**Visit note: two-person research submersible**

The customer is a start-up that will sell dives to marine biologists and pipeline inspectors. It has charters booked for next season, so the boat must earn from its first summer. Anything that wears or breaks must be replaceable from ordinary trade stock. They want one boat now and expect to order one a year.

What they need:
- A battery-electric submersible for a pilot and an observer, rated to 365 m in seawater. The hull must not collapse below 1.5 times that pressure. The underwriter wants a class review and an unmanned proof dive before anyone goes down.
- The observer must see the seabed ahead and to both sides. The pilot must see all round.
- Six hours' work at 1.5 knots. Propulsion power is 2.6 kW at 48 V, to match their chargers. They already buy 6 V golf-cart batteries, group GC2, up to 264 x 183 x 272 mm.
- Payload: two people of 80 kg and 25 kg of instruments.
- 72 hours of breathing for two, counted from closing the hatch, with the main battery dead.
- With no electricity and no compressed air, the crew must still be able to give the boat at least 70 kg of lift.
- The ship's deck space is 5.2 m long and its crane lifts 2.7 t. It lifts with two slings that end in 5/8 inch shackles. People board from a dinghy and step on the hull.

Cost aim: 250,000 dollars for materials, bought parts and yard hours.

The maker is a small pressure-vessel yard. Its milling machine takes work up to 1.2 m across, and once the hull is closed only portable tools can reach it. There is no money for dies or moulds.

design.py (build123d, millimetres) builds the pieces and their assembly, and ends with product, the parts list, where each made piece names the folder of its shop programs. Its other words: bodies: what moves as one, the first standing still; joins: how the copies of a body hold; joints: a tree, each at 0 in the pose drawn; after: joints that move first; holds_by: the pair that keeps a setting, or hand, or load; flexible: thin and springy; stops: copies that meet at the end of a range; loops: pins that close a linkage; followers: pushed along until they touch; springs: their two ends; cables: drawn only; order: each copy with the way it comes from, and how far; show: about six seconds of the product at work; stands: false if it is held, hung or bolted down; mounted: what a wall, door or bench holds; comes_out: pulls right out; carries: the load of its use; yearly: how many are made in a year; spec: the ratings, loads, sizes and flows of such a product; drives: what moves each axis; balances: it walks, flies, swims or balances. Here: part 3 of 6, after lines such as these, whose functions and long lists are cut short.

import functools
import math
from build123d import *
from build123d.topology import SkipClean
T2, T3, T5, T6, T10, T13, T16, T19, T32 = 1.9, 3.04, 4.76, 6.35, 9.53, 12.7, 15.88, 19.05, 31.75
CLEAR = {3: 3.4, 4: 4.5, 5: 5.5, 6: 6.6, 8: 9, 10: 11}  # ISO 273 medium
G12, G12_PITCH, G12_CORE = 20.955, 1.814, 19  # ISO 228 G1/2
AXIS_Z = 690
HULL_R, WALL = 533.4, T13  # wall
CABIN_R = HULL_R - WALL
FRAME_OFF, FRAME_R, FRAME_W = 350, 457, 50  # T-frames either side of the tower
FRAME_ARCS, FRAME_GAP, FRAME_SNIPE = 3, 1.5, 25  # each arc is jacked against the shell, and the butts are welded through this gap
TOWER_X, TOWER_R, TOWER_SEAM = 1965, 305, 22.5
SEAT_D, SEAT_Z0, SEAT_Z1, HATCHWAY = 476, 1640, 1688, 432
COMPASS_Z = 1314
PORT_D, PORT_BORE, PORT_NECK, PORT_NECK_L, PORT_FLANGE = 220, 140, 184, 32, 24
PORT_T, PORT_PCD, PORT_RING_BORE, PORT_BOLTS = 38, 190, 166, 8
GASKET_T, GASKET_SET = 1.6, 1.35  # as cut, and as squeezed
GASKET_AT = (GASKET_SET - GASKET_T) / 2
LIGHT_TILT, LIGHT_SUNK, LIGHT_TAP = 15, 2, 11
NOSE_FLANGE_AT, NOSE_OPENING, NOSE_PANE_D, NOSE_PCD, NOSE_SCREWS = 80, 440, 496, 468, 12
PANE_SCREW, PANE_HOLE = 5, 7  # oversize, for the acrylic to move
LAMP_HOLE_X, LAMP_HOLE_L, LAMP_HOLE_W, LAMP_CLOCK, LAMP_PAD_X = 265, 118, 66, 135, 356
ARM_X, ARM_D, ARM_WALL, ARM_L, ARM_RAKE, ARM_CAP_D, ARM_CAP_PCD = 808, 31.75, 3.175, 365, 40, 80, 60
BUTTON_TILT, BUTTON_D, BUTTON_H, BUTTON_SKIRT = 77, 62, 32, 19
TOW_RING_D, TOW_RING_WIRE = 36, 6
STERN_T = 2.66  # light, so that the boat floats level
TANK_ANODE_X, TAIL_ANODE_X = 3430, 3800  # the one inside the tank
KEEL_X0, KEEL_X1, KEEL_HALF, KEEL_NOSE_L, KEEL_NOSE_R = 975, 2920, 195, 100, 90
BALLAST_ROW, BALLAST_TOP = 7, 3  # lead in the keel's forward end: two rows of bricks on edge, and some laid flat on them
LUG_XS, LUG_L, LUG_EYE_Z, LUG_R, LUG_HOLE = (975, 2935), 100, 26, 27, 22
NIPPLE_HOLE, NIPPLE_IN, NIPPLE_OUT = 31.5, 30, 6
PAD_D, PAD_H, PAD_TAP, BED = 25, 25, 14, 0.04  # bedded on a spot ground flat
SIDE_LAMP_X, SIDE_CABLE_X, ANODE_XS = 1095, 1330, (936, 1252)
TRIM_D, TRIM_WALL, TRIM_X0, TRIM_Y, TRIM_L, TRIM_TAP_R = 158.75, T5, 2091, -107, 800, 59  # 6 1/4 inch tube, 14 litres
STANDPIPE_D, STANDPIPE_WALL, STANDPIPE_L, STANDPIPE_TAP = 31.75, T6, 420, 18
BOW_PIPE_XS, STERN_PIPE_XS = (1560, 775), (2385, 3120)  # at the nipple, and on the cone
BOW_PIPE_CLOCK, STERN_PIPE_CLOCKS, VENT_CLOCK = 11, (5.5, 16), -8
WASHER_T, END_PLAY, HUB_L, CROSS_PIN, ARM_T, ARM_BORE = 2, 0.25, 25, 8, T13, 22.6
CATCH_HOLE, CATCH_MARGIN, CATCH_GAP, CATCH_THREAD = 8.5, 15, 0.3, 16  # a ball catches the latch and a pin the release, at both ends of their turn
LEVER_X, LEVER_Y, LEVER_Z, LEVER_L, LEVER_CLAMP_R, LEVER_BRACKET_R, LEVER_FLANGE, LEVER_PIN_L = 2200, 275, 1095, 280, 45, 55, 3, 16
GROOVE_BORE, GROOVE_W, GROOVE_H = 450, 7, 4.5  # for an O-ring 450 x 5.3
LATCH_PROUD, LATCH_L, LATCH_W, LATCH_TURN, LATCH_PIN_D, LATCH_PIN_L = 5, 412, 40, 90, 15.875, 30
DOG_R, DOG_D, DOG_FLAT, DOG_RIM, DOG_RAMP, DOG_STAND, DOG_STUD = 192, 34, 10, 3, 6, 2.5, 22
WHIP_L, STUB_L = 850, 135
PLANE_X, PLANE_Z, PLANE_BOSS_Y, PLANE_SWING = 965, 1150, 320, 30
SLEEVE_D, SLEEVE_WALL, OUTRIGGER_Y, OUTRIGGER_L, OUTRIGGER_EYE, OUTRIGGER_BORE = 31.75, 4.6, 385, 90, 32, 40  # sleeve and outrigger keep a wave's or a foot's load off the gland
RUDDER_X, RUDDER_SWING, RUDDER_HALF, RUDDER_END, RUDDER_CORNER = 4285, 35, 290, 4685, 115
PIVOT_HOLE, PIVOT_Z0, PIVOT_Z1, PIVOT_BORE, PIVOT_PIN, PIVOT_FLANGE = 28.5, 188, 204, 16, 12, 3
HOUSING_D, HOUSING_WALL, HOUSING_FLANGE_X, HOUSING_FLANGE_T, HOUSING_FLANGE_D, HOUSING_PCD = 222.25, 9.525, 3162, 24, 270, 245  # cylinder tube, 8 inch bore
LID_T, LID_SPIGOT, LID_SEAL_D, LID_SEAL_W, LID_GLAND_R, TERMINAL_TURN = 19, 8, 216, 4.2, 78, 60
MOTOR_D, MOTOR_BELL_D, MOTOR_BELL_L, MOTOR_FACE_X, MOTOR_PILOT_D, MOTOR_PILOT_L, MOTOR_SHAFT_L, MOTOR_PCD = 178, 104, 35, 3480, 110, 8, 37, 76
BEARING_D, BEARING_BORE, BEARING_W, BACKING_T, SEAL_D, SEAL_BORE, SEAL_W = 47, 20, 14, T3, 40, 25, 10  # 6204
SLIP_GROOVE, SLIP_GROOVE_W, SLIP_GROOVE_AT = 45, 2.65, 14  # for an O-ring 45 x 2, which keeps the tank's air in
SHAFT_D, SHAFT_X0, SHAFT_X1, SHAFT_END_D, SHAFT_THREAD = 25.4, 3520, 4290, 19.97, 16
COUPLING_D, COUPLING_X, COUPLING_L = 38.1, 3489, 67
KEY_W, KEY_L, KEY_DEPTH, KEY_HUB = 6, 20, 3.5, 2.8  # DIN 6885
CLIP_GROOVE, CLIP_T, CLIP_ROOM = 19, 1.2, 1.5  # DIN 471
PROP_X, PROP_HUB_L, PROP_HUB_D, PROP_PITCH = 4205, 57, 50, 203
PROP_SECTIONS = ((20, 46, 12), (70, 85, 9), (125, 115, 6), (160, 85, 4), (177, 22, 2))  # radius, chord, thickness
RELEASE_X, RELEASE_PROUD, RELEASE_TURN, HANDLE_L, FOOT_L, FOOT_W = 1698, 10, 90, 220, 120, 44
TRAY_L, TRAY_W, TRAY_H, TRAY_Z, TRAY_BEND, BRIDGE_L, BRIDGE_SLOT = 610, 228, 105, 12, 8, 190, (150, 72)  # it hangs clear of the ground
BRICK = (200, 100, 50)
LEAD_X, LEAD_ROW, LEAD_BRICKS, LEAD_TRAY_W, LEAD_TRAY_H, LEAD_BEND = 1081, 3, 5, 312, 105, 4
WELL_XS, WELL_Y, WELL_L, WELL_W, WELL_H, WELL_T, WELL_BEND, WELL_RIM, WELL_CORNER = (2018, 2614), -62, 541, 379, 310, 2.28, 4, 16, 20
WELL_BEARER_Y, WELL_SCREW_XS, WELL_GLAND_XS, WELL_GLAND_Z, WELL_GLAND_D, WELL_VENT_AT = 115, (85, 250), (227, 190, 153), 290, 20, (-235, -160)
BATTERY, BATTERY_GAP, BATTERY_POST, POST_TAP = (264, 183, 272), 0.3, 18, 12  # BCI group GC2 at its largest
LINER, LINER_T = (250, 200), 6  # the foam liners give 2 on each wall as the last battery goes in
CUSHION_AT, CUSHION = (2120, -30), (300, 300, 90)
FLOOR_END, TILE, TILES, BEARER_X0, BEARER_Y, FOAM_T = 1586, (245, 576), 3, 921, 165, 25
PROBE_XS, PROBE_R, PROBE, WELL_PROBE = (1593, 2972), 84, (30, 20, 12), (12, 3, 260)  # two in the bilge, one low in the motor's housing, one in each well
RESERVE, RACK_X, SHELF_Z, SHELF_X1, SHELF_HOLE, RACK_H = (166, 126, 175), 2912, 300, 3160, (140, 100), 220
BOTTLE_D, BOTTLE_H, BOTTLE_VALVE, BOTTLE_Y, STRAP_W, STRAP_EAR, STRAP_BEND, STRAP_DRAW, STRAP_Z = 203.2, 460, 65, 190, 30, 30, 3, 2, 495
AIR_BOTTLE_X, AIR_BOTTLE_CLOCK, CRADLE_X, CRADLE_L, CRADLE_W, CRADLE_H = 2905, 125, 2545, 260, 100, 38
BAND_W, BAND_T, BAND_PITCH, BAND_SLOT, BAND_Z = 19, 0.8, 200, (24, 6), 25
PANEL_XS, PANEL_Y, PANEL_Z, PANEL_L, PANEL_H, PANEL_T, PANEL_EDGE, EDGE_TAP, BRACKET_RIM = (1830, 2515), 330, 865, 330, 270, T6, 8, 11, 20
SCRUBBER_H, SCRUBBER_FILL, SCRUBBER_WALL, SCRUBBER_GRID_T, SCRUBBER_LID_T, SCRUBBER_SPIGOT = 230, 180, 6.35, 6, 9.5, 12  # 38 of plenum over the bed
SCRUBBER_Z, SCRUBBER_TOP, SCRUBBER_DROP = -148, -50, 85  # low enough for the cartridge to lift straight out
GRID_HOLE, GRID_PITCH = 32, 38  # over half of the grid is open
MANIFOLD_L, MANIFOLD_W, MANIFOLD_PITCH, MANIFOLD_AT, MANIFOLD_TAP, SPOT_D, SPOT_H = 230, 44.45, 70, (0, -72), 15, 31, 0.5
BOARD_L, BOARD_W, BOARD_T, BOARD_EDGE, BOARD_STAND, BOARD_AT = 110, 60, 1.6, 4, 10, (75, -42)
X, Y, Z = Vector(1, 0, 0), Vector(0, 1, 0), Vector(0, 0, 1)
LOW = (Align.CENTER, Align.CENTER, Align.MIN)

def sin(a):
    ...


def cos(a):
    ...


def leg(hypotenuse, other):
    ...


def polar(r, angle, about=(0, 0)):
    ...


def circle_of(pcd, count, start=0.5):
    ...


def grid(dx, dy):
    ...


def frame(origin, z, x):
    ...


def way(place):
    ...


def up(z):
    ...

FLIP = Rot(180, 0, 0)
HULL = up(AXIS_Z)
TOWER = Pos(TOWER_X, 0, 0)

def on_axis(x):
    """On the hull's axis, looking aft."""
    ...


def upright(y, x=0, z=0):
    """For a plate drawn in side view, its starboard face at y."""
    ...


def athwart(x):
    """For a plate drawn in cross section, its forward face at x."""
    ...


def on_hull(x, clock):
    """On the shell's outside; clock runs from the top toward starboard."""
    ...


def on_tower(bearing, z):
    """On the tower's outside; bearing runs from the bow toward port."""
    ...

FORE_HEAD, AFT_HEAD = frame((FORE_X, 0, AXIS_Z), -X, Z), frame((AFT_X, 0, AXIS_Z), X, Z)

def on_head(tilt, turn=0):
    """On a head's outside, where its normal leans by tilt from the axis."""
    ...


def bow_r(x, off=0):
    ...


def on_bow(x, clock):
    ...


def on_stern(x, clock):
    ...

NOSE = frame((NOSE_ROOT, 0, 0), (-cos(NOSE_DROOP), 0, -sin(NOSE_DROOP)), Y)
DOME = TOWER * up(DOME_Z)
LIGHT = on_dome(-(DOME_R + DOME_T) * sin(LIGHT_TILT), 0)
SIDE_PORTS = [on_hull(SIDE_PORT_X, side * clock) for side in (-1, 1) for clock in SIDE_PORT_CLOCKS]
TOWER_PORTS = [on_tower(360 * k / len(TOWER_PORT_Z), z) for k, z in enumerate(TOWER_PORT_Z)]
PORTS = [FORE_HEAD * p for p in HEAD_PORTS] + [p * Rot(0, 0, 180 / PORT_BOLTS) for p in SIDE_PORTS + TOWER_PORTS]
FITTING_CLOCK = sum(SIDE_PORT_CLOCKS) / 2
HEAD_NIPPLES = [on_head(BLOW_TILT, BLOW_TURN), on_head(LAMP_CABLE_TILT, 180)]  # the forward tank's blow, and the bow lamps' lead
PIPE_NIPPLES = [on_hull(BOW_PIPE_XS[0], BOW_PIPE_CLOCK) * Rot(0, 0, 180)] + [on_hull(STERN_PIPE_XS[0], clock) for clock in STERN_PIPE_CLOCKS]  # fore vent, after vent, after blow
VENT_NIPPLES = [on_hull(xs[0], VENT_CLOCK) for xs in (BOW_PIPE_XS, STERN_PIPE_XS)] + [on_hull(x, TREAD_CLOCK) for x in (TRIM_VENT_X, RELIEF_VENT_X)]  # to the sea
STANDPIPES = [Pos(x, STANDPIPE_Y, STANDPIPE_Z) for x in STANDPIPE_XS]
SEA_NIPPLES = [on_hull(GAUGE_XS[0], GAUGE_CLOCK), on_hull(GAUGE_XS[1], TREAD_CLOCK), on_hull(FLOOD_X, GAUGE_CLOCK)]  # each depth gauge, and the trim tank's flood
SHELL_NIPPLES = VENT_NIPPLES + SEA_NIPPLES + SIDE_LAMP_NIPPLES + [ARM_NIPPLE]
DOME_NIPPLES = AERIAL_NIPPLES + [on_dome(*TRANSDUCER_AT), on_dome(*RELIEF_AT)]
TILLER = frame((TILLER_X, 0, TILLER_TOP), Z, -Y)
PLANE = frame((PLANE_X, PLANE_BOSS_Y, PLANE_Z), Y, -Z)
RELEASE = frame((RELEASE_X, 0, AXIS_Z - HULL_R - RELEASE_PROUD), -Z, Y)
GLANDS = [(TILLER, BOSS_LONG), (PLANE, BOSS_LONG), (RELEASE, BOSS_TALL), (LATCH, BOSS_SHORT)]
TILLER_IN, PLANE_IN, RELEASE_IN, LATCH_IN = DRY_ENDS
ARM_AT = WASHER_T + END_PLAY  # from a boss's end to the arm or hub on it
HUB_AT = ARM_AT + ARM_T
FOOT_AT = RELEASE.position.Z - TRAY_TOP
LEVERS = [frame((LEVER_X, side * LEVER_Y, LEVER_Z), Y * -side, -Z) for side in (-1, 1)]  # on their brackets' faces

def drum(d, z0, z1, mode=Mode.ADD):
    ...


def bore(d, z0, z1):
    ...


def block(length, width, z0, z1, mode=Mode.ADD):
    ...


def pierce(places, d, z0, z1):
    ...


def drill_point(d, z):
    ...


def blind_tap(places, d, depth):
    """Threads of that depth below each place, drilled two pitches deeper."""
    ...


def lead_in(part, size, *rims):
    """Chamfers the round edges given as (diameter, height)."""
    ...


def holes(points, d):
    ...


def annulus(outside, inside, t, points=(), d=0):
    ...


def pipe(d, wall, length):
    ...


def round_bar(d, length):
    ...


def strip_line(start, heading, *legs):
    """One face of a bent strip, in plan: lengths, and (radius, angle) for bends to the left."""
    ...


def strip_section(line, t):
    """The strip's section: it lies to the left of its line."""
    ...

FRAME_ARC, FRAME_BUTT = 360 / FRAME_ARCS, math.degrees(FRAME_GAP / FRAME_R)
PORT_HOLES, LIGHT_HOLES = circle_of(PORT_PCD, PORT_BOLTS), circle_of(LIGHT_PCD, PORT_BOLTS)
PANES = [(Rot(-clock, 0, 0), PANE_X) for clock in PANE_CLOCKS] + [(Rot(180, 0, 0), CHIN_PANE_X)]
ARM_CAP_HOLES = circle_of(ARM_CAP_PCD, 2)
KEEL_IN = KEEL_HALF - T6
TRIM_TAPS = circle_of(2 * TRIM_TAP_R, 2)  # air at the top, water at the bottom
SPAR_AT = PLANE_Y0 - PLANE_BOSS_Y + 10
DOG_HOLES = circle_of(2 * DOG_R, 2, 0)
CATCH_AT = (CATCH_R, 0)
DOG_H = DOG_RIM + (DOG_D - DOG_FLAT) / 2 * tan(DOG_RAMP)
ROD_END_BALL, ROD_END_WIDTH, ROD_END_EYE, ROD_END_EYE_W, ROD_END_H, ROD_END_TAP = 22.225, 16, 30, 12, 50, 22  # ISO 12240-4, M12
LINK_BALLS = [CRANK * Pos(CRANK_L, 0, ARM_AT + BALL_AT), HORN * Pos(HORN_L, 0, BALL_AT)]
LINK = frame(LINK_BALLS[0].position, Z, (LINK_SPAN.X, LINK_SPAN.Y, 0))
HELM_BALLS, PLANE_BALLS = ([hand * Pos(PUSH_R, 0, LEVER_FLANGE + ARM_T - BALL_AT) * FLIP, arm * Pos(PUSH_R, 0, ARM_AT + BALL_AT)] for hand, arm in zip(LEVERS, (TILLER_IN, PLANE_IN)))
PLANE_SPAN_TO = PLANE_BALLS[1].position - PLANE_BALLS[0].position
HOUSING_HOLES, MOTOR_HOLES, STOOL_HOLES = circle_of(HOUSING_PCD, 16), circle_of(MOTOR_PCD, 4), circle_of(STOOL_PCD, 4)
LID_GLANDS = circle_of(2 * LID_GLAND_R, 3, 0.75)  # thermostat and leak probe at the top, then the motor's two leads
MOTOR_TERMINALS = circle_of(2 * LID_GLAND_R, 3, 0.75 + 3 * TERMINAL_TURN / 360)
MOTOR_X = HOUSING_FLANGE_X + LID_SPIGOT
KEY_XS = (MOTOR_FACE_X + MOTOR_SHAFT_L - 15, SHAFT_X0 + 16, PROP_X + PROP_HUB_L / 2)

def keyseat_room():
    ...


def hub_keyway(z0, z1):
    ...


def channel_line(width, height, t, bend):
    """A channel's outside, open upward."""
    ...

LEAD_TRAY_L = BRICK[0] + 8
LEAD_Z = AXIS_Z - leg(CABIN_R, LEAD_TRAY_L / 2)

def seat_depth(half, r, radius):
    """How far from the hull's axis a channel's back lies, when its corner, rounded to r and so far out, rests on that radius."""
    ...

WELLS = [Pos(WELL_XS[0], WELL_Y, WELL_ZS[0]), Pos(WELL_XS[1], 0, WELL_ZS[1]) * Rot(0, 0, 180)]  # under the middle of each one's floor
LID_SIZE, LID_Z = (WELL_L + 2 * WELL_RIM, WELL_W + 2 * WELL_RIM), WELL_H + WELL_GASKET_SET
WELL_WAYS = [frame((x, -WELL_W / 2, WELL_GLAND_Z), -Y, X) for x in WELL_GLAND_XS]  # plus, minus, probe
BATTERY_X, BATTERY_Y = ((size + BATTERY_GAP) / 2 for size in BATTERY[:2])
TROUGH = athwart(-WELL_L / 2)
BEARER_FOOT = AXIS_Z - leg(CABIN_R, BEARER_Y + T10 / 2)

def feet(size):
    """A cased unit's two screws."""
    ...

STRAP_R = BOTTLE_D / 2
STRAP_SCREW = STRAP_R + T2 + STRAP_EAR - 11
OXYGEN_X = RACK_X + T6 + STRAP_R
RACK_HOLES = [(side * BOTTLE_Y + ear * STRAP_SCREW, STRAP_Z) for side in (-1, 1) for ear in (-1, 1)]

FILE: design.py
def make_bottle_rack():
    with BuildPart() as rack:
        with BuildSketch(Pos(0, SHELF_Z, 0)) as plate:
            Rectangle(2 * (BOTTLE_Y + STRAP_SCREW + 20), RACK_H, align=(Align.CENTER, Align.MIN))
            fillet(plate.vertices().group_by(Axis.Y)[-1], 10)
            with Locations((0, RACK_H / 2 - 10)), GridLocations(BOTTLE_Y + 25, 0, 3, 1):
                RectangleRounded(BOTTLE_Y - 15, RACK_H - 90, 30, mode=Mode.SUBTRACT)
            holes([(y, z - SHELF_Z) for y, z in RACK_HOLES], 6)  # tapped
        extrude(amount=T6)
    return rack.part


CRADLE_DEPTH = seat_depth(CRADLE_W / 2, LEAD_BEND + T3, CABIN_R)
CRADLE_RISE = CRADLE_H + leg(STRAP_R, CRADLE_W / 2 - T3)  # from its back to the bottle's axis
BAND_ZS = [(CRADLE_L + side * BAND_PITCH) / 2 for side in (-1, 1)]


def cradle_line():
    return channel_line(CRADLE_W, CRADLE_H, T3, LEAD_BEND)


def make_bottle_cradle():
    """An air bottle lies on its two edges, and the bands pass through its slots."""
    with BuildPart() as cradle:
        extrude(strip_section(cradle_line(), T3), amount=CRADLE_L, dir=Z)
        with Locations(*[(0, BAND_Z - BAND_SLOT[1] / 2, z) for z in BAND_ZS]):
            Box(CRADLE_W, BAND_SLOT[1], BAND_SLOT[0], mode=Mode.SUBTRACT)
    return cradle.part


def strap_line():
    """Its ears stand off the plate, so that the screws draw it tight."""
    side = STRAP_R - T2 - STRAP_BEND - STRAP_DRAW
    return strip_line((-STRAP_R - T2 - STRAP_EAR, STRAP_DRAW), 0, STRAP_EAR - STRAP_BEND, (STRAP_BEND + T2, 90), side, (STRAP_R, -180), side, (STRAP_BEND + T2, 90), STRAP_EAR - STRAP_BEND)


STRAP_HOLES = [frame((side * STRAP_SCREW, STRAP_DRAW + T2, STRAP_W / 2), Y, X) for side in (-1, 1)]


def make_strap():
    with BuildPart() as strap:
        extrude(strip_section(strap_line(), T2), amount=STRAP_W, dir=Z)
        pierce(STRAP_HOLES, CLEAR[6], -T2, 0)
    return strap.part


# Four plates on brackets, facing the cabin: switches and power to starboard, gas and scrubber to port.
SWITCHES, POWER = (frame((x, PANEL_Y, PANEL_Z), -Y, X) for x in PANEL_XS)
GAS, SCRUBBING = (frame((x, -PANEL_Y, PANEL_Z), Y, -X) for x in PANEL_XS)
PANELS = [SWITCHES, POWER, GAS, SCRUBBING]
PANEL_HOLES = grid(PANEL_L - 2 * PANEL_EDGE, PANEL_H - 60)
BRACKET_HOLES = [frame((PANEL_Y + PANEL_T, PANEL_Z + side * (PANEL_H - 60) / 2, T10 / 2), -X, Y) for side in (-1, 1)]


def make_panel_bracket():
    with BuildPart() as bracket:
        with BuildSketch() as side:
            for inset, mode in ((0, Mode.ADD), (BRACKET_RIM, Mode.SUBTRACT)):  # cables pass through its window
                with BuildSketch(mode=mode) as outline:
                    with Locations((PANEL_Y + PANEL_T + inset, PANEL_Z)):
                        Rectangle(HULL_R, PANEL_H - 20 - 2 * inset, align=(Align.MIN, Align.CENTER))
                    with Locations((0, AXIS_Z)):
                        Circle(CABIN_R - inset, mode=Mode.INTERSECT)
                    if inset:
                        fillet(outline.vertices(), inset / 2)
        extrude(side.sketch, amount=T10)
        blind_tap(BRACKET_HOLES, 5, EDGE_TAP)
    return bracket.part


# Cased units: case, and place on its plate
DISCONNECT, THROTTLE, RADIO, TELEPHONE, DEPTH_GAUGE = (64, 64, 45), (50, 50, 35), (120, 50, 70), (120, 50, 70), (90, 90, 32)
FUSE, CONTACTOR, CONTROLLER, CONVERTER = (80, 30, 32), (60, 55, 65), (140, 105, 55), (100, 60, 35)
OXYGEN_UNIT, CONTROL_FUSE, CHARGING, HEADING, BAROMETER, MONITOR = (110, 70, 45), (60, 26, 28), (46, 54, 40), (64, 46, 30), (64, 56, 28), (110, 44, 30)
SWITCH_UNITS = [(DISCONNECT, (100, -85)), (THROTTLE, (-105, -85)), (RADIO, (75, 95)), (TELEPHONE, (75, 35)), (DEPTH_GAUGE, (-85, 70)), (HEADING, (100, -22))]
POWER_UNITS = [(FUSE, (92, -105)), (CONTACTOR, (-100, -35)), (CONTROLLER, (60, 60)), (CONVERTER, (-90, 75)), (CONTROL_FUSE, (-105, -105)), (CHARGING, (-15, -102))]
GAS_UNITS = [(DEPTH_GAUGE, (85, 70)), (OXYGEN_UNIT, (-65, 65)), (BAROMETER, (85, -8)), (MONITOR, (-65, -2))]
STOP_AT, STOP_D, TOGGLE_D, GAUGE_WAY = (0, -85), 22, 12, 20  # the depth gauges are piped from behind
TOGGLES = [(x, -20) for x in (-120, -85, -50, -15, 20)]
BOARD_HOLES = grid(BOARD_L - 2 * BOARD_EDGE, BOARD_W - 2 * BOARD_EDGE)
MANIFOLD_HOLES = grid(MANIFOLD_PITCH, 30)
SCRUBBER_STRAPS = [SCRUBBER_Z + side * 45 for side in (-1, 1)]


def unit_screws(units):
    return [(x + dx, y + dy) for size, (x, y) in units for dx, dy in feet(size)]


# Tapped holes of each plate, by size
SWITCH_TAPS = {5: unit_screws(SWITCH_UNITS)}
POWER_TAPS = {5: unit_screws(POWER_UNITS), 3: [(BOARD_AT[0] + x, BOARD_AT[1] + y) for x, y in BOARD_HOLES]}
GAS_TAPS = {5: unit_screws(GAS_UNITS) + [(MANIFOLD_AT[0] + x, MANIFOLD_AT[1] + y) for x, y in MANIFOLD_HOLES]}
SCRUBBER_TAPS = {6: [(side * STRAP_SCREW, z) for z in SCRUBBER_STRAPS for side in (-1, 1)]}


def panel(taps, openings=(), drop=0):
    with BuildPart() as plate:
        with BuildSketch():
            with Locations((0, -drop / 2)):
                RectangleRounded(PANEL_L, PANEL_H + drop, 6)
            holes(PANEL_HOLES, CLEAR[5])
            for d, points in [*taps.items(), *openings]:
                holes(points, d)
        extrude(amount=PANEL_T)
    return plate.part


def make_switch_panel():
    return panel(SWITCH_TAPS, [(STOP_D + 0.3, [STOP_AT]), (TOGGLE_D + 0.3, TOGGLES), (GAUGE_WAY, [dict(SWITCH_UNITS)[DEPTH_GAUGE]])])


def make_power_plate():
    return panel(POWER_TAPS)


def make_gas_panel():
    return panel(GAS_TAPS, [(GAUGE_WAY, [dict(GAS_UNITS)[DEPTH_GAUGE]])])


def make_scrubber_plate():
    return panel(SCRUBBER_TAPS, drop=SCRUBBER_DROP)


MANIFOLD_PORTS = [Pos(k * MANIFOLD_PITCH, 0, MANIFOLD_W) for k in (1, 0, -1)]  # trim, fore tank, after tank
MANIFOLD_ENDS = [frame((side * (MANIFOLD_L / 2 - SPOT_H), 0, MANIFOLD_W / 2 - 6), X * side, Y * side) for side in (-1, 1)]  # reducer, gauge
GALLERY_D, MANIFOLD_GALLERY, MANIFOLD_MOUTH, MANIFOLD_DROP = 16, MANIFOLD_L / 2 + 2, 19, 24


def make_air_manifold():
    with BuildPart() as manifold:
        block(MANIFOLD_L, MANIFOLD_W, 0, MANIFOLD_W)
        with Locations(*MANIFOLD_ENDS):
            bore(SPOT_D, 0, SPOT_H)  # spot-faced for a bonded seal
            bore(G12, -MANIFOLD_TAP, 0)
            bore(G12_CORE, -MANIFOLD_MOUTH, 0)
            drill_point(G12_CORE, -MANIFOLD_MOUTH)
            bore(GALLERY_D, -MANIFOLD_GALLERY, 0)
        with Locations(*MANIFOLD_PORTS):
            bore(G12, -MANIFOLD_TAP, 0)
            bore(G12_CORE, -MANIFOLD_DROP, 0)
            drill_point(G12_CORE, -MANIFOLD_DROP)
        pierce(MANIFOLD_HOLES, CLEAR[5], 0, MANIFOLD_W)
    return manifold.part


FAN_D, FAN_T, FAN_REACH, FAN_MOUTH, FAN_BORE = 94, 33, 50, 44, 70
FAN_HOLES = circle_of(FAN_D + 12, 2, 0.75)
SCRUBBER_BORE = BOTTLE_D - 2 * SCRUBBER_WALL


def make_scrubber_canister():
    return pipe(BOTTLE_D, SCRUBBER_WALL, SCRUBBER_H)


def make_scrubber_grid():
    return annulus(BOTTLE_D, 0, SCRUBBER_GRID_T, [(0, 0)] + circle_of(2 * GRID_PITCH, 6) + circle_of(4 * GRID_PITCH, 12), GRID_HOLE)


def make_scrubber_lid():
    """It lifts off by hand with the fan, whose suction draws it tight."""
    spigot = SCRUBBER_BORE - 0.5
    with BuildPart() as lid:
        drum(BOTTLE_D - 2, 0, SCRUBBER_LID_T)
        drum(spigot, -SCRUBBER_SPIGOT, 0)
        bore(FAN_BORE, -SCRUBBER_SPIGOT, SCRUBBER_LID_T)
        lead_in(lid, 1, (spigot, -SCRUBBER_SPIGOT))
        pierce(FAN_HOLES, 4, -SCRUBBER_SPIGOT, SCRUBBER_LID_T)  # tapped
    return lid.part


def make_alarm_board():
    with BuildPart() as board:
        with BuildSketch():
            Rectangle(BOARD_L, BOARD_W)
            holes(BOARD_HOLES, 3.2)
        extrude(amount=BOARD_T)
    return board.part


# ---------------------------------------------------------------- standard parts

BUTTON_HEADS = {5: (9.5, 2.75, 3), 6: (10.5, 3.3, 4), 8: (14, 4.4, 5)}  # ISO 7380: diameter, height, key

FLANGES = {5: (11.8, 1), 6: (13.6, 1.2)}  # ISO 7380-2: diameter, thickness
CAP_HEADS = {3: (5.5, 2.5), 4: (7, 3), 5: (8.5, 4), 6: (10, 5), 8: (13, 6), 10: (16, 8)}  # ISO 4762: diameter, key


def socket(key, top, depth):
    with BuildSketch(Plane.XY.offset(top), mode=Mode.PRIVATE) as hexagon:
        RegularPolygon(key / 2, 6, major_radius=False)
    extrude(hexagon.sketch, amount=-depth, mode=Mode.SUBTRACT)


@functools.cache
def button_screw(d, length):
    head_d, h, key = BUTTON_HEADS[d]
    with BuildPart() as screw:
        Cone(head_d / 2, head_d / 3.6, h, align=LOW)
        drum(d, -length, 0)
        socket(key, h, 0.6 * h)
    return screw.part


@functools.cache
def cap_screw(d, length):
    head_d, key = CAP_HEADS[d]
    with BuildPart() as screw:
        drum(head_d, 0, d)
        drum(d, -length, 0)
        socket(key, d, 0.55 * d)
    return screw.part


def hexagon(flats, z0, z1):
    with BuildSketch(Plane.XY.offset(z0), mode=Mode.PRIVATE) as nut:
        RegularPolygon(flats / 2, 6, major_radius=False)
    extrude(nut.sketch, amount=z1 - z0)


def hex_nut(d, flats, h, collar=0):
    with BuildPart() as nut:
        hexagon(flats, 0, h)
        if collar:
            drum(flats - 2, h, h + collar)
        bore(d, 0, h + collar)
    return nut.part


def o_ring(inside, cord):
    with BuildPart() as ring:
        Torus((inside + cord) / 2, cord / 2)
    return ring.part


def make_port_screw():
    return button_screw(8, 50)


def make_hatch_port_screw():
    return button_screw(6, 45)


def make_guard_screw():
    return button_screw(6, 16)


def flanged_screw(d, length):
    """Its flange spreads the load on plastic."""
    flange_d, flange_t = FLANGES[d]
    with BuildPart() as screw:
        drum(flange_d, 0, flange_t)
        add(button_screw(d, length))
    return screw.part


def make_pane_screw():
    return flanged_screw(PANE_SCREW, 16)


def make_strap_screw():
    return button_screw(6, 10)


def make_well_screw():
    return flanged_screw(6, 20)


def make_plate_screw():
    return button_screw(5, 12)


def make_unit_screw():
    return cap_screw(5, 10)


def make_manifold_screw():
    return cap_screw(5, 50)


def make_fan_screw():
    return cap_screw(4, 45)


def make_board_screw():
    return cap_screw(3, 16)


def make_stool_screw():
    return cap_screw(6, 20)


def make_lid_screw():
    return cap_screw(8, 40)


def make_anode_screw():
    return cap_screw(8, 16)


def make_stop_screw():
    return cap_screw(10, 20)


def make_knob_screw():
    return cap_screw(10, 25)


def make_post_screw():
    return cap_screw(8, 12)


def make_link_screw():
    """Threaded up to its head."""
    with BuildPart() as screw:
        hexagon(18, 0, 7.5)
        drum(12, -55, 0)
    return screw.part


def make_bush_screw():
    with BuildPart() as screw:
        drum(6, -10, 0)
        lead_in(screw, 0.6, (6, -10))
        socket(3, 0, 3.5)
    return screw.part


def make_link_nut():
    return hex_nut(12, 18, 10.8, 3.6)


def make_link_jam_nut():
    return hex_nut(12, 18, 6)


def make_dog_jam_nut():
    return hex_nut(10, 16, 5)


def make_plunger_nut():
    return hex_nut(CATCH_THREAD, 24, 8)


BONDED_SEAL_T = 1


def make_bonded_seal():
    return annulus(14, 8.7, BONDED_SEAL_T)


def make_propeller_nut():
    return hex_nut(16, 24, 14.8, 4.8)


def make_propeller_washer():
    return annulus(30, 17, 3)


def make_board_spacer():
    return annulus(6, 3.2, BOARD_STAND)


GLAND_THREAD, GLAND_H, GLAND_NUT = 7, 24, 3


def make_cable_gland():
    with BuildPart() as gland:
        drum(WELL_GLAND_D, -GLAND_THREAD, 0)
        hexagon(24, 0, 6)
        drum(23, 6, GLAND_H)
        fillet(gland.edges().group_by(Axis.Z)[-1], 4)
        bore(10.2, -GLAND_THREAD, GLAND_H)
    return gland.part


def make_gland_nut():
    return hex_nut(WELL_GLAND_D, 24, GLAND_NUT)


def make_rod_seal():
    return o_ring(22, 3)


def make_hatch_seal():
    return o_ring(GROOVE_BORE, 5.3)


def make_lid_seal():
    return o_ring(203, 5.3)


def make_tube_seal():
    return o_ring(SLIP_GROOVE, 2)


def make_tow_ring():
    return o_ring(TOW_RING_D - 2 * TOW_RING_WIRE, TOW_RING_WIRE)


def make_cross_pin():
    with BuildPart() as pin:
        drum(CROSS_PIN, -20, 20)
        bore(CROSS_PIN - 3, -20, 20)
        lead_in(pin, 0.6, (CROSS_PIN, -20), (CROSS_PIN, 20))
    return pin.part


def make_key():
    with BuildPart() as key:
        with BuildSketch():
            SlotOverall(KEY_L, KEY_W)
        extrude(amount=KEY_W)
    return key.part


def make_circlip():
    with BuildPart() as clip:
        with BuildSketch():
            Circle(CLIP_GROOVE / 2 + 2.6)
            with Locations((0, -CLIP_GROOVE / 2 - 1.5)):
                Rectangle(11.6, 4)
            holes([(0, 0)], CLIP_GROOVE)
            Rectangle(3.6, CLIP_GROOVE, align=(Align.CENTER, Align.MAX), mode=Mode.SUBTRACT)
        extrude(amount=CLIP_T)
    return clip.part


def make_bearing_outer():
    return annulus(BEARING_D, 28.8, BEARING_W)


def make_bearing_inner():
    return annulus(28.6, BEARING_BORE, BEARING_W)


def make_shaft_seal():
    return annulus(SEAL_D, SEAL_BORE, SEAL_W)


def shoulder_screw(length):
    """ISO 7379; z = 0 is its shoulder."""
    with BuildPart() as pin:
        drum(PIVOT_PIN, 0, length)
        drum(18, length, length + 8)
        drum(7.9, -3, 0)
        drum(10, -16, -3)
        socket(6, length + 8, 4.9)
    return pin.part


def make_rudder_pin():
    return shoulder_screw(20)


def make_lever_pin():
    return shoulder_screw(LEVER_PIN_L)


def make_rod_end_body():
    """The ball's bore runs along z, the shank along x."""
    with BuildPart() as body:
        drum(ROD_END_EYE, -ROD_END_EYE_W / 2, ROD_END_EYE_W / 2)
        with Locations(frame((ROD_END_H, 0, 0), -X, Y)):
            drum(17.5, 0, ROD_END_H - ROD_END_EYE / 2 + 2)
            drum(22, 0, 6.5)
            bore(12, 0, ROD_END_TAP)
        Sphere(ROD_END_BALL / 2 + 0.03, mode=Mode.SUBTRACT)
    return body.part


def make_rod_end_ball():
    with BuildPart() as ball:
        Sphere(ROD_END_BALL / 2)
        block(ROD_END_BALL, ROD_END_BALL, -ROD_END_WIDTH / 2, ROD_END_WIDTH / 2, Mode.INTERSECT)
        bore(12, -ROD_END_WIDTH, ROD_END_WIDTH)
    return ball.part


def make_ball_knob():
    with BuildPart() as ball:
        with Locations((0, 0, 17)):
            Sphere(20)
        bore(40, -20, 0)
        bore(10, 0, 18)
    return ball.part


def make_clamp_knob():
    """z = 0 is the stud's tip."""
    with BuildPart() as knob:
        drum(10, 0, 20)
        drum(18, 20, 37)
        drum(50, 37, 52)
        pierce(circle_of(56, 7), 15, 37, 52)
    return knob.part


PLUNGER_L, PLUNGER_PIN, PLUNGER_TRAVEL, PLUNGER_HEX, PLUNGER_FINE = 26, 8, 8, 8, 1.5
DETENT_L, DETENT_BALL, DETENT_STROKE = 24, 10, 3.5
DETENT_IN = DETENT_STROKE - CATCH_GAP - DETENT_BALL / 2 + leg(DETENT_BALL / 2, CATCH_HOLE / 2)  # the ball is still pressed in by so much, on a hole's rim


def make_release_plunger():
    """z = 0 is its thread's end."""
    with BuildPart() as body:
        drum(CATCH_THREAD, 0, PLUNGER_L)
        lead_in(body, 0.9, (CATCH_THREAD, 0))
        hexagon(19, PLUNGER_L, PLUNGER_L + PLUNGER_HEX)
        bore(PLUNGER_PIN + 0.06, 0, PLUNGER_L + PLUNGER_HEX)
    return body.part


def make_release_pin():
    low = PLUNGER_L + PLUNGER_HEX
    with BuildPart() as pin:
        drum(PLUNGER_PIN, -PLUNGER_TRAVEL, low)
        drum(19, low, low + 16)
        drum(31, low + 16, low + 29)
        lead_in(pin, 0.6, (PLUNGER_PIN, -PLUNGER_TRAVEL))
        fillet(pin.edges().group_by(Axis.Z)[-1], 8)
    return pin.part


def make_latch_plunger():
    """z = 0 is its nose, which is rolled in to keep the ball."""
    with BuildPart() as body:
        drum(CATCH_THREAD, -DETENT_L, 0)
        lead_in(body, 1.2, (CATCH_THREAD, 0), (CATCH_THREAD, -DETENT_L))
        bore(DETENT_BALL - 0.12, -1, 0)
        bore(DETENT_BALL + 0.1, -15, -0.6)
        block(CATCH_THREAD, 2.5, -DETENT_L, 3 - DETENT_L, Mode.SUBTRACT)
    return body.part


def make_latch_ball():
    with BuildPart() as ball:
        Sphere(DETENT_BALL / 2)
    return ball.part


def make_bottle_band():
    """Round the bottle and through the cradle's slots; its screw's housing stands on top."""
    centre, corner = Vector(0, CRADLE_RISE), Vector(CRADLE_W / 2, BAND_Z)
    reach = corner - centre
    lean = math.degrees(math.atan2(reach.Y, reach.X) + math.acos(STRAP_R / reach.length))
    leaves = [polar(STRAP_R, a, (0, CRADLE_RISE)) for a in (lean, 90, 180 - lean)]
    with BuildPart() as band:
        with BuildSketch():
            with BuildLine():
                ThreePointArc(*leaves)
                Polyline(leaves[2], (-corner.X, BAND_Z), corner, leaves[0])
            inner = make_face()
            offset(amount=BAND_T)
            with Locations(leaves[1]):
                Rectangle(26, 24)
            add(inner, mode=Mode.SUBTRACT)
        extrude(amount=BAND_W / 2, both=True)
    return band.part


# ---------------------------------------------------------------- bought units


def make_propeller():
    with BuildPart() as blade:
        for r, chord, t in PROP_SECTIONS:
            angle = math.degrees(math.atan2(PROP_PITCH, 2 * math.pi * r))
            with BuildSketch(Plane((r, 0, PROP_HUB_L / 2), x_dir=(0, cos(angle), sin(angle)), z_dir=X)):
                Ellipse(chord / 2, t / 2)
        loft()
    with BuildPart() as propeller:
        drum(PROP_HUB_D, 0, PROP_HUB_L)
        for k in range(3):
            add(blade.part.rotate(Axis.Z, 120 * k - 90))
        bore(BEARING_BORE, 0, PROP_HUB_L)
        hub_keyway(0, PROP_HUB_L)
    return propeller.part


MOTOR_L = MOTOR_FACE_X - MOTOR_X


def make_motor():
    with BuildPart() as motor:
        drum(MOTOR_BELL_D, 0, MOTOR_BELL_L)
        drum(MOTOR_D, MOTOR_BELL_L, MOTOR_L)
        drum(MOTOR_PILOT_D - 0.05, MOTOR_L, MOTOR_L + MOTOR_PILOT_L)
        lead_in(motor, 5, (MOTOR_D, MOTOR_BELL_L), (MOTOR_D, MOTOR_L))
        with Locations(*MOTOR_TERMINALS):
            drum(8, MOTOR_BELL_L - 10, MOTOR_BELL_L)  # the thermostat's plug and two studs
        bore(SEAL_BORE + 0.2, MOTOR_L - 60, MOTOR_L + MOTOR_PILOT_L)
        pierce(MOTOR_HOLES, 8, 0, 20)
    return motor.part


def make_motor_rotor():
    seat = keyseat_room()
    with BuildPart() as rotor:
        drum(SEAL_BORE, MOTOR_L - 59.9, COUPLING_X - MOTOR_X)
        drum(SHAFT_END_D, MOTOR_L, MOTOR_L + MOTOR_SHAFT_L)
        lead_in(rotor, 1, (SHAFT_END_D, MOTOR_L + MOTOR_SHAFT_L))
        with Locations(up(KEY_XS[0] - MOTOR_X)):
            add(seat, mode=Mode.SUBTRACT)
    return rotor.part


STEM_L = 14


def stem():
    """A G1/2 male end below z = 0; the hexagon above it includes its bonded seal"""
    drum(G12, -STEM_L, 0)
    hexagon(26, 0, 8)


PENETRATOR_H, VALVE_H, REDUCER_H, ELBOW_H, ELBOW_TURN, UNION_L = 28, 72, 100, 20, 30, 30
TRIM_VENT, REDUCER_RELIEF = up(28) * Rot(90, 0, 0), up(60) * Rot(0, 90, 0)


def make_penetrator():
    with BuildPart() as gland:
        stem()
        drum(18, 8, PENETRATOR_H)
    return gland.part


def make_ball_valve():
    with BuildPart() as valve:
        stem()
        drum(30, 8, 48)
        drum(14, 48, VALVE_H)  # hose union
        with Locations(up(28) * Rot(-90, 0, 0)):
            drum(10, 0, 24)
            block(44, 9, 24, 32)  # handle, across the bore: shut
        bore(10, -STEM_L, 22)
        bore(10, 34, VALVE_H)
    return valve.part


def make_trim_valve():
    body = make_ball_valve()
    with BuildPart() as valve:
        add(body)
        with Locations(TRIM_VENT):
            drum(14, 0, UNION_L)  # the third way's union
            bore(6, 16, UNION_L)
    return valve.part


def make_relief_valve():
    """Cabin air lifts its poppet, the sea presses it shut; the lever shuts it off, or opens it to equalise before the hatch is undone."""
    with BuildPart() as valve:
        stem()
        drum(30, 8, 60)
        with Locations(up(24) * Rot(-90, 0, 0)):
            drum(10, 0, 22)
            block(30, 9, 22, 28)
        bore(10, -STEM_L, 18)
        bore(10, 40, 60)
    return valve.part


def make_hose_elbow():
    with BuildPart() as elbow:
        stem()
        drum(22, 8, ELBOW_H + 11)
        with Locations(frame((0, 0, ELBOW_H), X, Y)):
            drum(14, 0, UNION_L)
            bore(8, 0, UNION_L)
        bore(10, -STEM_L, ELBOW_H + 5)
    return elbow.part


def make_pressure_reducer():
    with BuildPart() as reducer:
        stem()
        drum(32, 8, REDUCER_H)
        with Locations(REDUCER_RELIEF):
            drum(14, 0, UNION_L)  # hose union of the relief valve, which is led overboard
            bore(8, 16, UNION_L)
        bore(10, -STEM_L, 20)
        bore(G12, REDUCER_H - STEM_L - 2, REDUCER_H)
    return reducer.part


def make_well_vent():
    """Its catalyst turns the cells' hydrogen back to water; a membrane lets air through and keeps water out."""
    with BuildPart() as vent:
        stem()
        drum(24, 8, 12)
        drum(44, 12, 46)
        lead_in(vent, 3, (44, 46))
        bore(12, -STEM_L, 10)
    return vent.part


def make_air_gauge():
    with BuildPart() as gauge:
        stem()
        drum(14, 8, 14)
        with Locations(frame((0, 0, 37), Y, X)):
            drum(50, -10, 16)
            bore(44, 14, 16)
    return gauge.part


def aerial(length, d):
    with BuildPart() as whip:
        drum(G12, -STEM_L, 0)
        hexagon(24, 0, 8)
        drum(14, 8, 24)
        drum(d, 24, length)
    return whip.part


def make_whip_aerial():
    return aerial(WHIP_L, 5)


def make_stub_aerial():
    return aerial(STUB_L, 10)


def make_transducer():
    with BuildPart() as puck:
        stem()
        drum(20, 8, 16)  # leaves room for the spanner
        drum(60, 16, 52)
        fillet(puck.edges().group_by(Axis.Z)[-1], 5)
    return puck.part


SIDE_LAMP_L, SIDE_LAMP_H, SIDE_LAMP_D, SCREW_SEAT = 236, 23, 32, 6


def make_side_lamp():
    """One tube through a middle block, which one screw holds."""
    with BuildPart() as lamp:
        with Locations(frame((0, 0, SIDE_LAMP_H), X, Y)):
            drum(SIDE_LAMP_D, -SIDE_LAMP_L / 2, SIDE_LAMP_L / 2)
        block(30, 24, 0, SIDE_LAMP_H + SIDE_LAMP_D / 2 + 1)
        bore(CLEAR[8], 0, SCREW_SEAT)
        bore(15, SCREW_SEAT, 2 * SIDE_LAMP_D)
    return lamp.part


BOW_LAMP_AT = (-55, 22)


def make_bow_lamp():
    with BuildPart() as lamp:
        drum(8, -10, 0)
        drum(18, 0, 10)
        with Locations(frame((0, 0, BOW_LAMP_AT[1]), -X, Y)):
            drum(30, -15, 60)
            drum(52, 60, 120)
    return lamp.part


def make_tower_compass():
    with BuildPart() as compass:
        drum(8, -10, 0)
        drum(22, 0, 50)
        with Locations((14, 0, 0)):
            block(62, 58, 50, 104)
        chamfer(compass.edges().filter_by(Axis.Z).filter_by(lambda e: e.length > 50), 8)
    return compass.part


def make_compass_sender():
    with BuildPart() as sender:
        drum(ARM_CAP_D - 4, 0, 4)
        drum(44, 4, 46)
        fillet(sender.edges().group_by(Axis.Z)[-1], 14)
        pierce(ARM_CAP_HOLES, CLEAR[5], 0, 4)
    return sender.part


ANODE = (52, 56, 42)


def make_anode():
    with BuildPart() as anode:
        block(ANODE[0], ANODE[1], 0, ANODE[2])
        chamfer(anode.edges().group_by(Axis.Z)[-1], 4)
        bore(CLEAR[8], 0, ANODE[2])
        bore(15, SCREW_SEAT, ANODE[2])
    return anode.part


def make_button_anode():
    """It sits over its pad like a cap."""
    with BuildPart() as anode:
        drum(BUTTON_D, -BUTTON_SKIRT, BUTTON_H - BUTTON_SKIRT)
        fillet(anode.edges().group_by(Axis.Z)[-1], 14)
        bore(PAD_D + 10, -BUTTON_SKIRT, 0)
        bore(CLEAR[8], 0, SCREW_SEAT)
        bore(15, SCREW_SEAT, BUTTON_H)
    return anode.part


def make_lead_brick():
    with BuildPart() as brick:
        block(BRICK[0], BRICK[1], 0, BRICK[2])
        chamfer(brick.edges(), 2)
    return brick.part


BATTERY_POSTS = [(side * 95, 0) for side in (-1, 1)]


def make_battery():
    length, width, h = BATTERY
    with BuildPart() as battery:
        block(length, width, 0, h)
        chamfer(battery.edges(), 5)
        with Locations(*BATTERY_POSTS):
            drum(18, h, h + BATTERY_POST)
            bore(8, h + BATTERY_POST - POST_TAP, h + BATTERY_POST)
        with Locations(*[(x, 55) for x in (-75, 45, 90)]):
            drum(30, h, h + 10)  # cell caps
    return battery.part


FUSE_LINK_T, FUSE_LINK_HOLES = 3, [(0, side * BATTERY_Y) for side in (-1, 1)]


def make_link_fuse():
    with BuildPart() as fuse:
        with BuildSketch():
            SlotCenterToCenter(2 * BATTERY_Y, 20, rotation=90)
            holes(FUSE_LINK_HOLES, CLEAR[8])
        extrude(amount=FUSE_LINK_T)
        block(26, 70, -8, 12)
    return fuse.part


def make_cushion():
    with BuildPart() as cushion:
        block(CUSHION[0], CUSHION[1], 0, CUSHION[2])
        fillet(cushion.edges().filter_by(Axis.Z), 40)
        fillet(cushion.edges().group_by(Axis.Z)[-1], 20)
    return cushion.part


def bottle():
    with BuildPart() as flask:
        drum(BOTTLE_D, 0, BOTTLE_H)
        fillet(flask.edges().group_by(Axis.Z)[-1], 85)
        fillet(flask.edges().group_by(Axis.Z)[0], 15)
        drum(32, BOTTLE_H, BOTTLE_H + BOTTLE_VALVE)
        with Locations(frame((0, 0, BOTTLE_H + 40), X, Y)):
            drum(12, 0, 35)
            drum(36, 35, 55)  # handwheel
    return flask.part


def make_air_bottle():
    return bottle()


def make_oxygen_bottle():
    return bottle()


HOOD_H, LUG_ROOM = 15, 12


def cased(size, studs=0, dials=(), d=0):
    """A unit in a case with a foot for two M5 screws; dials or knobs of diameter d stand on its face, and terminal studs under an insulating hood."""
    length, width, h = size
    with BuildPart() as unit:
        block(length, width, 0, h)
        chamfer(unit.edges().filter_by(Axis.Z), 4)
        block(length + 30, min(width - 8, 24), 0, 3)
        pierce(feet(size), CLEAR[5], 0, 3)
        if studs:
            with Locations((0, 13 - width / 2)):
                block(length, 18, h, h + HOOD_H)
            with Locations(*terminals(size, studs)):
                with Locations((0, -2)):
                    block(LUG_ROOM, 16, 0, LUG_ROOM, Mode.SUBTRACT)  # a heavy cable's lug comes from below
                bore(6, 0, HOOD_H)  # a light lead from the front
                drum(6, 0, 10)
        if dials:
            with Locations(*dials):
                drum(d, h, h + 12)
    return unit.part


def terminals(size, count):
    return [Pos((k + 0.5) * size[0] / count - size[0] / 2, 12 - size[1] / 2, size[2]) for k in range(count)]


def make_main_disconnect():
    return cased(DISCONNECT, 2, [(0, 10)], 36)


def make_throttle():
    return cased(THROTTLE, 0, [(0, 0)], 36)


def make_radio():
    return cased(RADIO, 0, [(-40, 0), (40, 0)], 16)


def make_telephone():
    return cased(TELEPHONE, 0, [(-40, 0), (0, 0), (40, 0)], 16)


def make_depth_gauge():
    return cased(DEPTH_GAUGE, 0, [(0, 0)], 86)


def make_oxygen_unit():
    return cased(OXYGEN_UNIT, 0, [(-27, 0), (27, 0)], 50)


def make_barometer():
    return cased(BAROMETER, 0, [(0, 0)], 52)


def make_air_monitor():
    return cased(MONITOR, 0, [(-20, 0), (20, 0)], 34)


def make_compass_display():
    return cased(HEADING, 0, [(0, 0)], 40)


def make_main_fuse():
    return cased(FUSE, 2)


def make_control_fuse():
    return cased(CONTROL_FUSE, 2)


def make_charging_socket():
    return cased(CHARGING, 2, [(0, 12)], 24)


def make_contactor():
    return cased(CONTACTOR, 4)


def make_speed_controller():
    return cased(CONTROLLER, 5)


def make_converter():
    return cased(CONVERTER, 4)


def make_reserve_battery():
    return cased(RESERVE, 2)


def make_stop_button():
    with BuildPart() as button:
        drum(29.5, 0, 11)
        drum(18, 11, 20)
        drum(40, 20, 39)
        fillet(button.edges().group_by(Axis.Z)[-1], 9)
        drum(STOP_D, -16, 0)
    return button.part


def make_stop_contacts():
    """The fixing ring with its contact blocks; z = 0 is the panel's back."""
    with BuildPart() as contacts:
        drum(29, 0, 10)
        block(20, 38, 10, 44)
        bore(STOP_D, 0, 10)
    return contacts.part


def make_toggle_switch():
    """z = 0 is the panel's back."""
    with BuildPart() as switch:
        block(17.5, 29, -20, 0)
        drum(TOGGLE_D, 0, 12)
        drum(5, 12, 29)
        with Locations((0, -9.5), (0, 9.5)):
            block(6.3, 0.8, -28, -20)
    return switch.part


def make_toggle_nut():
    return hex_nut(TOGGLE_D, 14, 2.5)


def make_scrubber_fan():
    """It draws through its underside, and blows out along x."""
    with BuildPart() as fan:
        with BuildSketch():
            Circle(FAN_D / 2)
            with Locations((0, FAN_D / 2)):
                Rectangle(FAN_REACH, FAN_MOUTH, align=(Align.MIN, Align.MAX))
            SlotCenterPoint((0, 0), FAN_HOLES[0], 10)
            holes(FAN_HOLES, CLEAR[4])
        extrude(amount=FAN_T)
        bore(FAN_BORE, 0, 2)
        bore(FAN_D - 4, 2, FAN_T - 2)
        with Locations((FAN_REACH / 2, (FAN_D - FAN_MOUTH) / 2)):
            block(FAN_REACH, FAN_MOUTH - 4, 2, FAN_T - 2, Mode.SUBTRACT)
        drum(36, 8, FAN_T)  # the motor; its wheel is left out
    return fan.part


def make_soda_lime():
    return round_bar(SCRUBBER_BORE - 0.5, SCRUBBER_FILL)


def make_leak_probe():
    with BuildPart() as probe:
        block(*PROBE[:2], 0, PROBE[2])
    return probe.part


def make_well_probe():
    with BuildPart() as probe:
        block(*WELL_PROBE[:2], 0, WELL_PROBE[2])
    return probe.part


# ---------------------------------------------------------------- where each copy stands

SIDES = (-1, 1)


def lifted(places, z):
    return [p * up(z) for p in places]


def spread(places, points, z=0):
    return [p * Pos(x, y, z) for p in places for x, y in points]


def inside(nipple):
    return nipple * up(-NIPPLE_IN) * FLIP


def outside(nipple):
    return nipple * up(NIPPLE_OUT)


FRAME_XS = [TOWER_X + side * FRAME_OFF for side in SIDES]
FORE_NIPPLES = [FORE_HEAD * p for p in HEAD_NIPPLES]
FORE_BLOW, LAMP_ENTRY = FORE_NIPPLES
PIPE_RUNS = [HULL * Rot(-clock, 0, 0) for clock in (BOW_PIPE_CLOCK, *STERN_PIPE_CLOCKS)]
HATCH_NIPPLES = [DOME * p for p in DOME_NIPPLES]
WHIP_NIPPLE, STUB_NIPPLE, TRANSDUCER_NIPPLE, RELIEF_NIPPLE = HATCH_NIPPLES
HATCH_PORT = DOME * LIGHT * up(-LIGHT_SUNK)
DISC_AT = PORT_FLANGE + GASKET_SET
NOSE_FACE = HULL * NOSE * up(NOSE_FLANGE_AT + T6)
ANODE_PADS = [on_hull(x, side * FITTING_CLOCK) * up(-BED) for side in SIDES for x in ANODE_XS]
STERN_PADS = [HULL * on_stern(TAIL_ANODE_X, 180) * up(-BED), HULL * on_stern(TANK_ANODE_X, 180) * up(-STERN_T - 0.2) * FLIP]
SIDE_LAMP_PADS = [on_hull(SIDE_LAMP_X, side * FITTING_CLOCK) * up(-BED) for side in SIDES]
LAMP_PADS = [HULL * on_bow(LAMP_PAD_X, side * LAMP_CLOCK) * up(-T5 - 0.2) * FLIP for side in SIDES]
COMPASS_PAD = on_tower(0, COMPASS_Z) * up(-BED)
BUTTON_PAD = FORE_HEAD * on_head(BUTTON_TILT) * up(-BED)
ARM = Pos(ARM_X, 0, AXIS_Z + bow_r(ARM_X)) * Rot(0, -ARM_RAKE, 0) * Rot(0, 0, 180)
ARM_TOP = Pos((ARM * up(ARM_L)).position)
WET_ENDS = [place for place, _ in GLANDS]
HUBS = [TILLER * up(HUB_AT), TILLER_IN * up(HUB_AT), PLANE * up(ARM_AT), PLANE_IN * up(HUB_AT),
        RELEASE * up(ARM_AT), RELEASE_IN * up(HUB_AT), RELEASE * up(FOOT_AT + ARM_T), LATCH_IN * up(HUB_AT)]
LEVER_ENDS = spread(LEVERS, [(LEVER_L, 0)], LEVER_FLANGE)
OUTRIGGER = PLANE * up(OUTRIGGER_Y - PLANE_BOSS_Y)
SPAR = Pos(PLANE_X, PLANE_BOSS_Y + SPAR_AT, PLANE_Z + SLEEVE_D / 2)
PIVOTS = [frame((RUDDER_X, 0, AXIS_Z), Z * side, X) for side in SIDES]
BALLS = LINK_BALLS + HELM_BALLS + PLANE_BALLS
ROD_WAYS = [LINK.x_axis.direction, -LINK.x_axis.direction, X, -X, PLANE_SPAN_TO, -PLANE_SPAN_TO]
ROD_ENDS = [frame(ball.position, toward.cross(way(ball).cross(toward)), toward) for ball, toward in zip(BALLS, ROD_WAYS)]
DOGS = spread([LATCH_IN], DOG_HOLES)
LATCH_PIN_Z = LATCH_IN.position.Z - ARM_AT + DOG_STAND + DOG_H + LATCH_PIN_D / 2
LID_FACE = on_axis(HOUSING_FLANGE_X - LID_T)
MOTOR_GLANDS = [p * FLIP for p in spread([LID_FACE], LID_GLANDS)]
TRAY = athwart(RELEASE_X - TRAY_L / 2) * Pos(0, TRAY_Z, 0)
LEAD_TRAY = upright(LEAD_TRAY_L / 2, LEAD_X, LEAD_Z)
DROP_LEAD = [Pos(RELEASE_X + end * (TRAY_L + BRIDGE_L - 2 * T5) / 4, side * BRICK[1] / 2, TRAY_Z + T5 + layer * BRICK[2]) for layer in range(2) for end in SIDES for side in SIDES]
TRIM_LEAD = [Pos(LEAD_X + (k % LEAD_ROW + 0.5 - LEAD_ROW / 2) * BRICK[1], 0, LEAD_Z + T3 + k // LEAD_ROW * BRICK[2]) * Rot(0, 0, 90) for k in range(LEAD_BRICKS)]
BALLAST_XS = [KEEL_X0 + T6 + (k + 0.5) * BRICK[0] for k in range(2)]
KEEL_LEAD = [upright(KEEL_IN - k * BRICK[2], x, T5 + BRICK[1] / 2) for x in BALLAST_XS for k in range(BALLAST_ROW)]  # to starboard, against the list of the pilot's well
KEEL_LEAD += [Pos(BALLAST_XS[k // 3], KEEL_IN - (k % 3 + 0.5) * BRICK[1], T5 + BRICK[1]) for k in range(BALLAST_TOP)]
TRIM_TANK = frame((TRIM_X0, TRIM_Y, T5 + TRIM_D / 2), X, Y)
ELBOWS = [p * FLIP * Rot(0, 0, 90 + ELBOW_TURN) for p in STANDPIPES] + [p * FLIP for p in spread([TRIM_TANK], TRIM_TAPS, -T16)]
BATTERIES = spread(WELLS, grid(2 * BATTERY_X, 2 * BATTERY_Y), WELL_T)
LINING = [upright(y, side * BATTERY_X, WELL_H / 2) for y in (WELL_T + LINER_T - WELL_W / 2, WELL_W / 2 - WELL_T) for side in SIDES]
LINING += [TROUGH * Pos(0, WELL_H / 2, z) for z in (WELL_T, WELL_L - WELL_T - LINER_T)]
WELL_LIDS, WELL_GLANDS = lifted(WELLS, LID_Z), [well * p for well in WELLS for p in WELL_WAYS]
WELL_PROBES = spread(WELLS, [(0, WELL_T + WELL_PROBE[1] / 2 - WELL_W / 2)], WELL_T + WELL_BEND)
LINK_FUSES = spread(WELLS, [(BATTERY_POSTS[0][0] - BATTERY_X, 0)], WELL_T + BATTERY[2] + BATTERY_POST)

BEARERS = [upright(side * BEARER_Y + T10 / 2, BEARER_X0, BEARER_FOOT) for side in SIDES]
BRACKETS = [frame((x + end * (PANEL_L / 2 - PANEL_EDGE) - side * T10 / 2, 0, 0), X * side, Y * side) for side in (1, -1) for x in PANEL_XS for end in SIDES]
CRADLES = [HULL * Rot(side * (180 - AIR_BOTTLE_CLOCK), 0, 0) * athwart(CRADLE_X) * Pos(0, -CRADLE_DEPTH, 0) for side in SIDES]
AIR_BOTTLES = [frame((p * Pos(0, CRADLE_RISE, AIR_BOTTLE_X - CRADLE_X)).position, -X, Z) for p in CRADLES]  # their handwheels lie just behind the seat
OXYGEN_BOTTLES = [Pos(OXYGEN_X, side * BOTTLE_Y, SHELF_Z) * Rot(0, 0, 180) for side in SIDES]
STRAPS = [frame((RACK_X + T6, side * BOTTLE_Y, STRAP_Z - STRAP_W / 2), Z, -Y) for side in SIDES]
STRAPS += [Pos(PANEL_XS[1], -PANEL_Y, PANEL_Z + z - STRAP_W / 2) for z in SCRUBBER_STRAPS]
SCRUBBER = Pos(PANEL_XS[1], STRAP_R - PANEL_Y, PANEL_Z + SCRUBBER_TOP - SCRUBBER_H)
FAN = SCRUBBER * up(SCRUBBER_H + SCRUBBER_LID_T)
MANIFOLD, BOARD = GAS * Pos(MANIFOLD_AT), POWER * Pos(*BOARD_AT, BOARD_STAND)
REDUCER = MANIFOLD * MANIFOLD_ENDS[0]
RESERVE_PLACE = Pos(OXYGEN_X, 0, SHELF_Z) * Rot(0, 0, 180)
RELEASE_CATCH, LATCH_CATCH = RELEASE_IN * Pos(*CATCH_AT, 2 * CATCH_GAP), LATCH_IN * Pos(*CATCH_AT, CATCH_GAP) * FLIP
PANEL_UNITS = [(panel_, size, at) for panel_, units in zip(PANELS, (SWITCH_UNITS, POWER_UNITS, GAS_UNITS)) for size, at in units]
HULL_VALVES = [inside(p) for p in (FORE_BLOW, *PIPE_NIPPLES, *VENT_NIPPLES, *SEA_NIPPLES)] + lifted(STANDPIPES, STANDPIPE_L)
PROBES = [Pos(x, 0, AXIS_Z - leg(CABIN_R, PROBE[1] / 2) + BED) for x in PROBE_XS] + [on_axis(MOTOR_X) * Pos(0, -PROBE_R, 0)]


def unit(size):
    return [panel_ * Pos(at) for panel_, s, at in PANEL_UNITS if s is size]


AT = {
    # pressure hull
    "Hull shell": [HULL],
    "Fore head": [FORE_HEAD],
    "Aft head": [AFT_HEAD],
    "Frame web": [on_axis(x - T10 / 2) * Rot(0, 0, k * FRAME_ARC - 90) for x in FRAME_XS for k in range(FRAME_ARCS)],
    "Frame flange": [on_axis(x - FRAME_W / 2) * Rot(0, 0, (k - 0.5) * FRAME_ARC + FRAME_BUTT / 2 - 90) for x in FRAME_XS for k in range(FRAME_ARCS)],
    "Tower collar": [TOWER],
    "Tower wall": [TOWER],
    "Tower shoulder": [TOWER],
    "Hatch seat": [TOWER * up(SEAT_Z0)],
    "Hull nipple": SHELL_NIPPLES + FORE_NIPPLES + HATCH_NIPPLES,
    "Pipe nipple": PIPE_NIPPLES,
    "Bow pipe": PIPE_RUNS[:1],
    "Stern pipe": PIPE_RUNS[1:],
    "Pipe post": [run * upright(T5 / 2, sum(xs) / 2, HULL_R - BED) for run, xs in zip(PIPE_RUNS, (BOW_PIPE_XS, STERN_PIPE_XS, STERN_PIPE_XS))],
    "Standpipe": STANDPIPES,
    "Stud pad": ANODE_PADS + LAMP_PADS + [COMPASS_PAD] + SIDE_LAMP_PADS + STERN_PADS + [BUTTON_PAD],
    "Lifting lug": [upright(T19 / 2, x, AXIS_Z + HULL_R) for x in LUG_XS],
    # ports
    "Port seat": PORTS,
    "Port gasket": lifted(PORTS, PORT_FLANGE + GASKET_AT),
    "Port disc": lifted(PORTS, DISC_AT),
    "Port ring": lifted(PORTS, DISC_AT + PORT_T),
    "Port screw": spread(PORTS, PORT_HOLES, DISC_AT + PORT_T + T3),
    "Port guard": SIDE_PORTS,
    "Port brow": [TOWER_PORTS[2], TOWER_PORTS[-2]],
    "Left half brow": [TOWER_PORTS[1]],
    "Right half brow": [TOWER_PORTS[-1]],
    # bow
    "Upper starboard gore": [HULL],
    "Lower starboard gore": [HULL],
    "Lower port gore": [HULL],
    "Upper port gore": [HULL],
    "Nose tube": [HULL * NOSE],
    "Nose flange": [NOSE_FACE * up(-T6)],
    "Nose gasket": [NOSE_FACE * up(GASKET_AT)],
    "Nose pane": [NOSE_FACE * up(GASKET_SET)],
    "Bow pane gasket": [HULL * turn for turn, _ in PANES[:-1]],
    "Bow pane": [HULL * turn for turn, _ in PANES[:-1]],
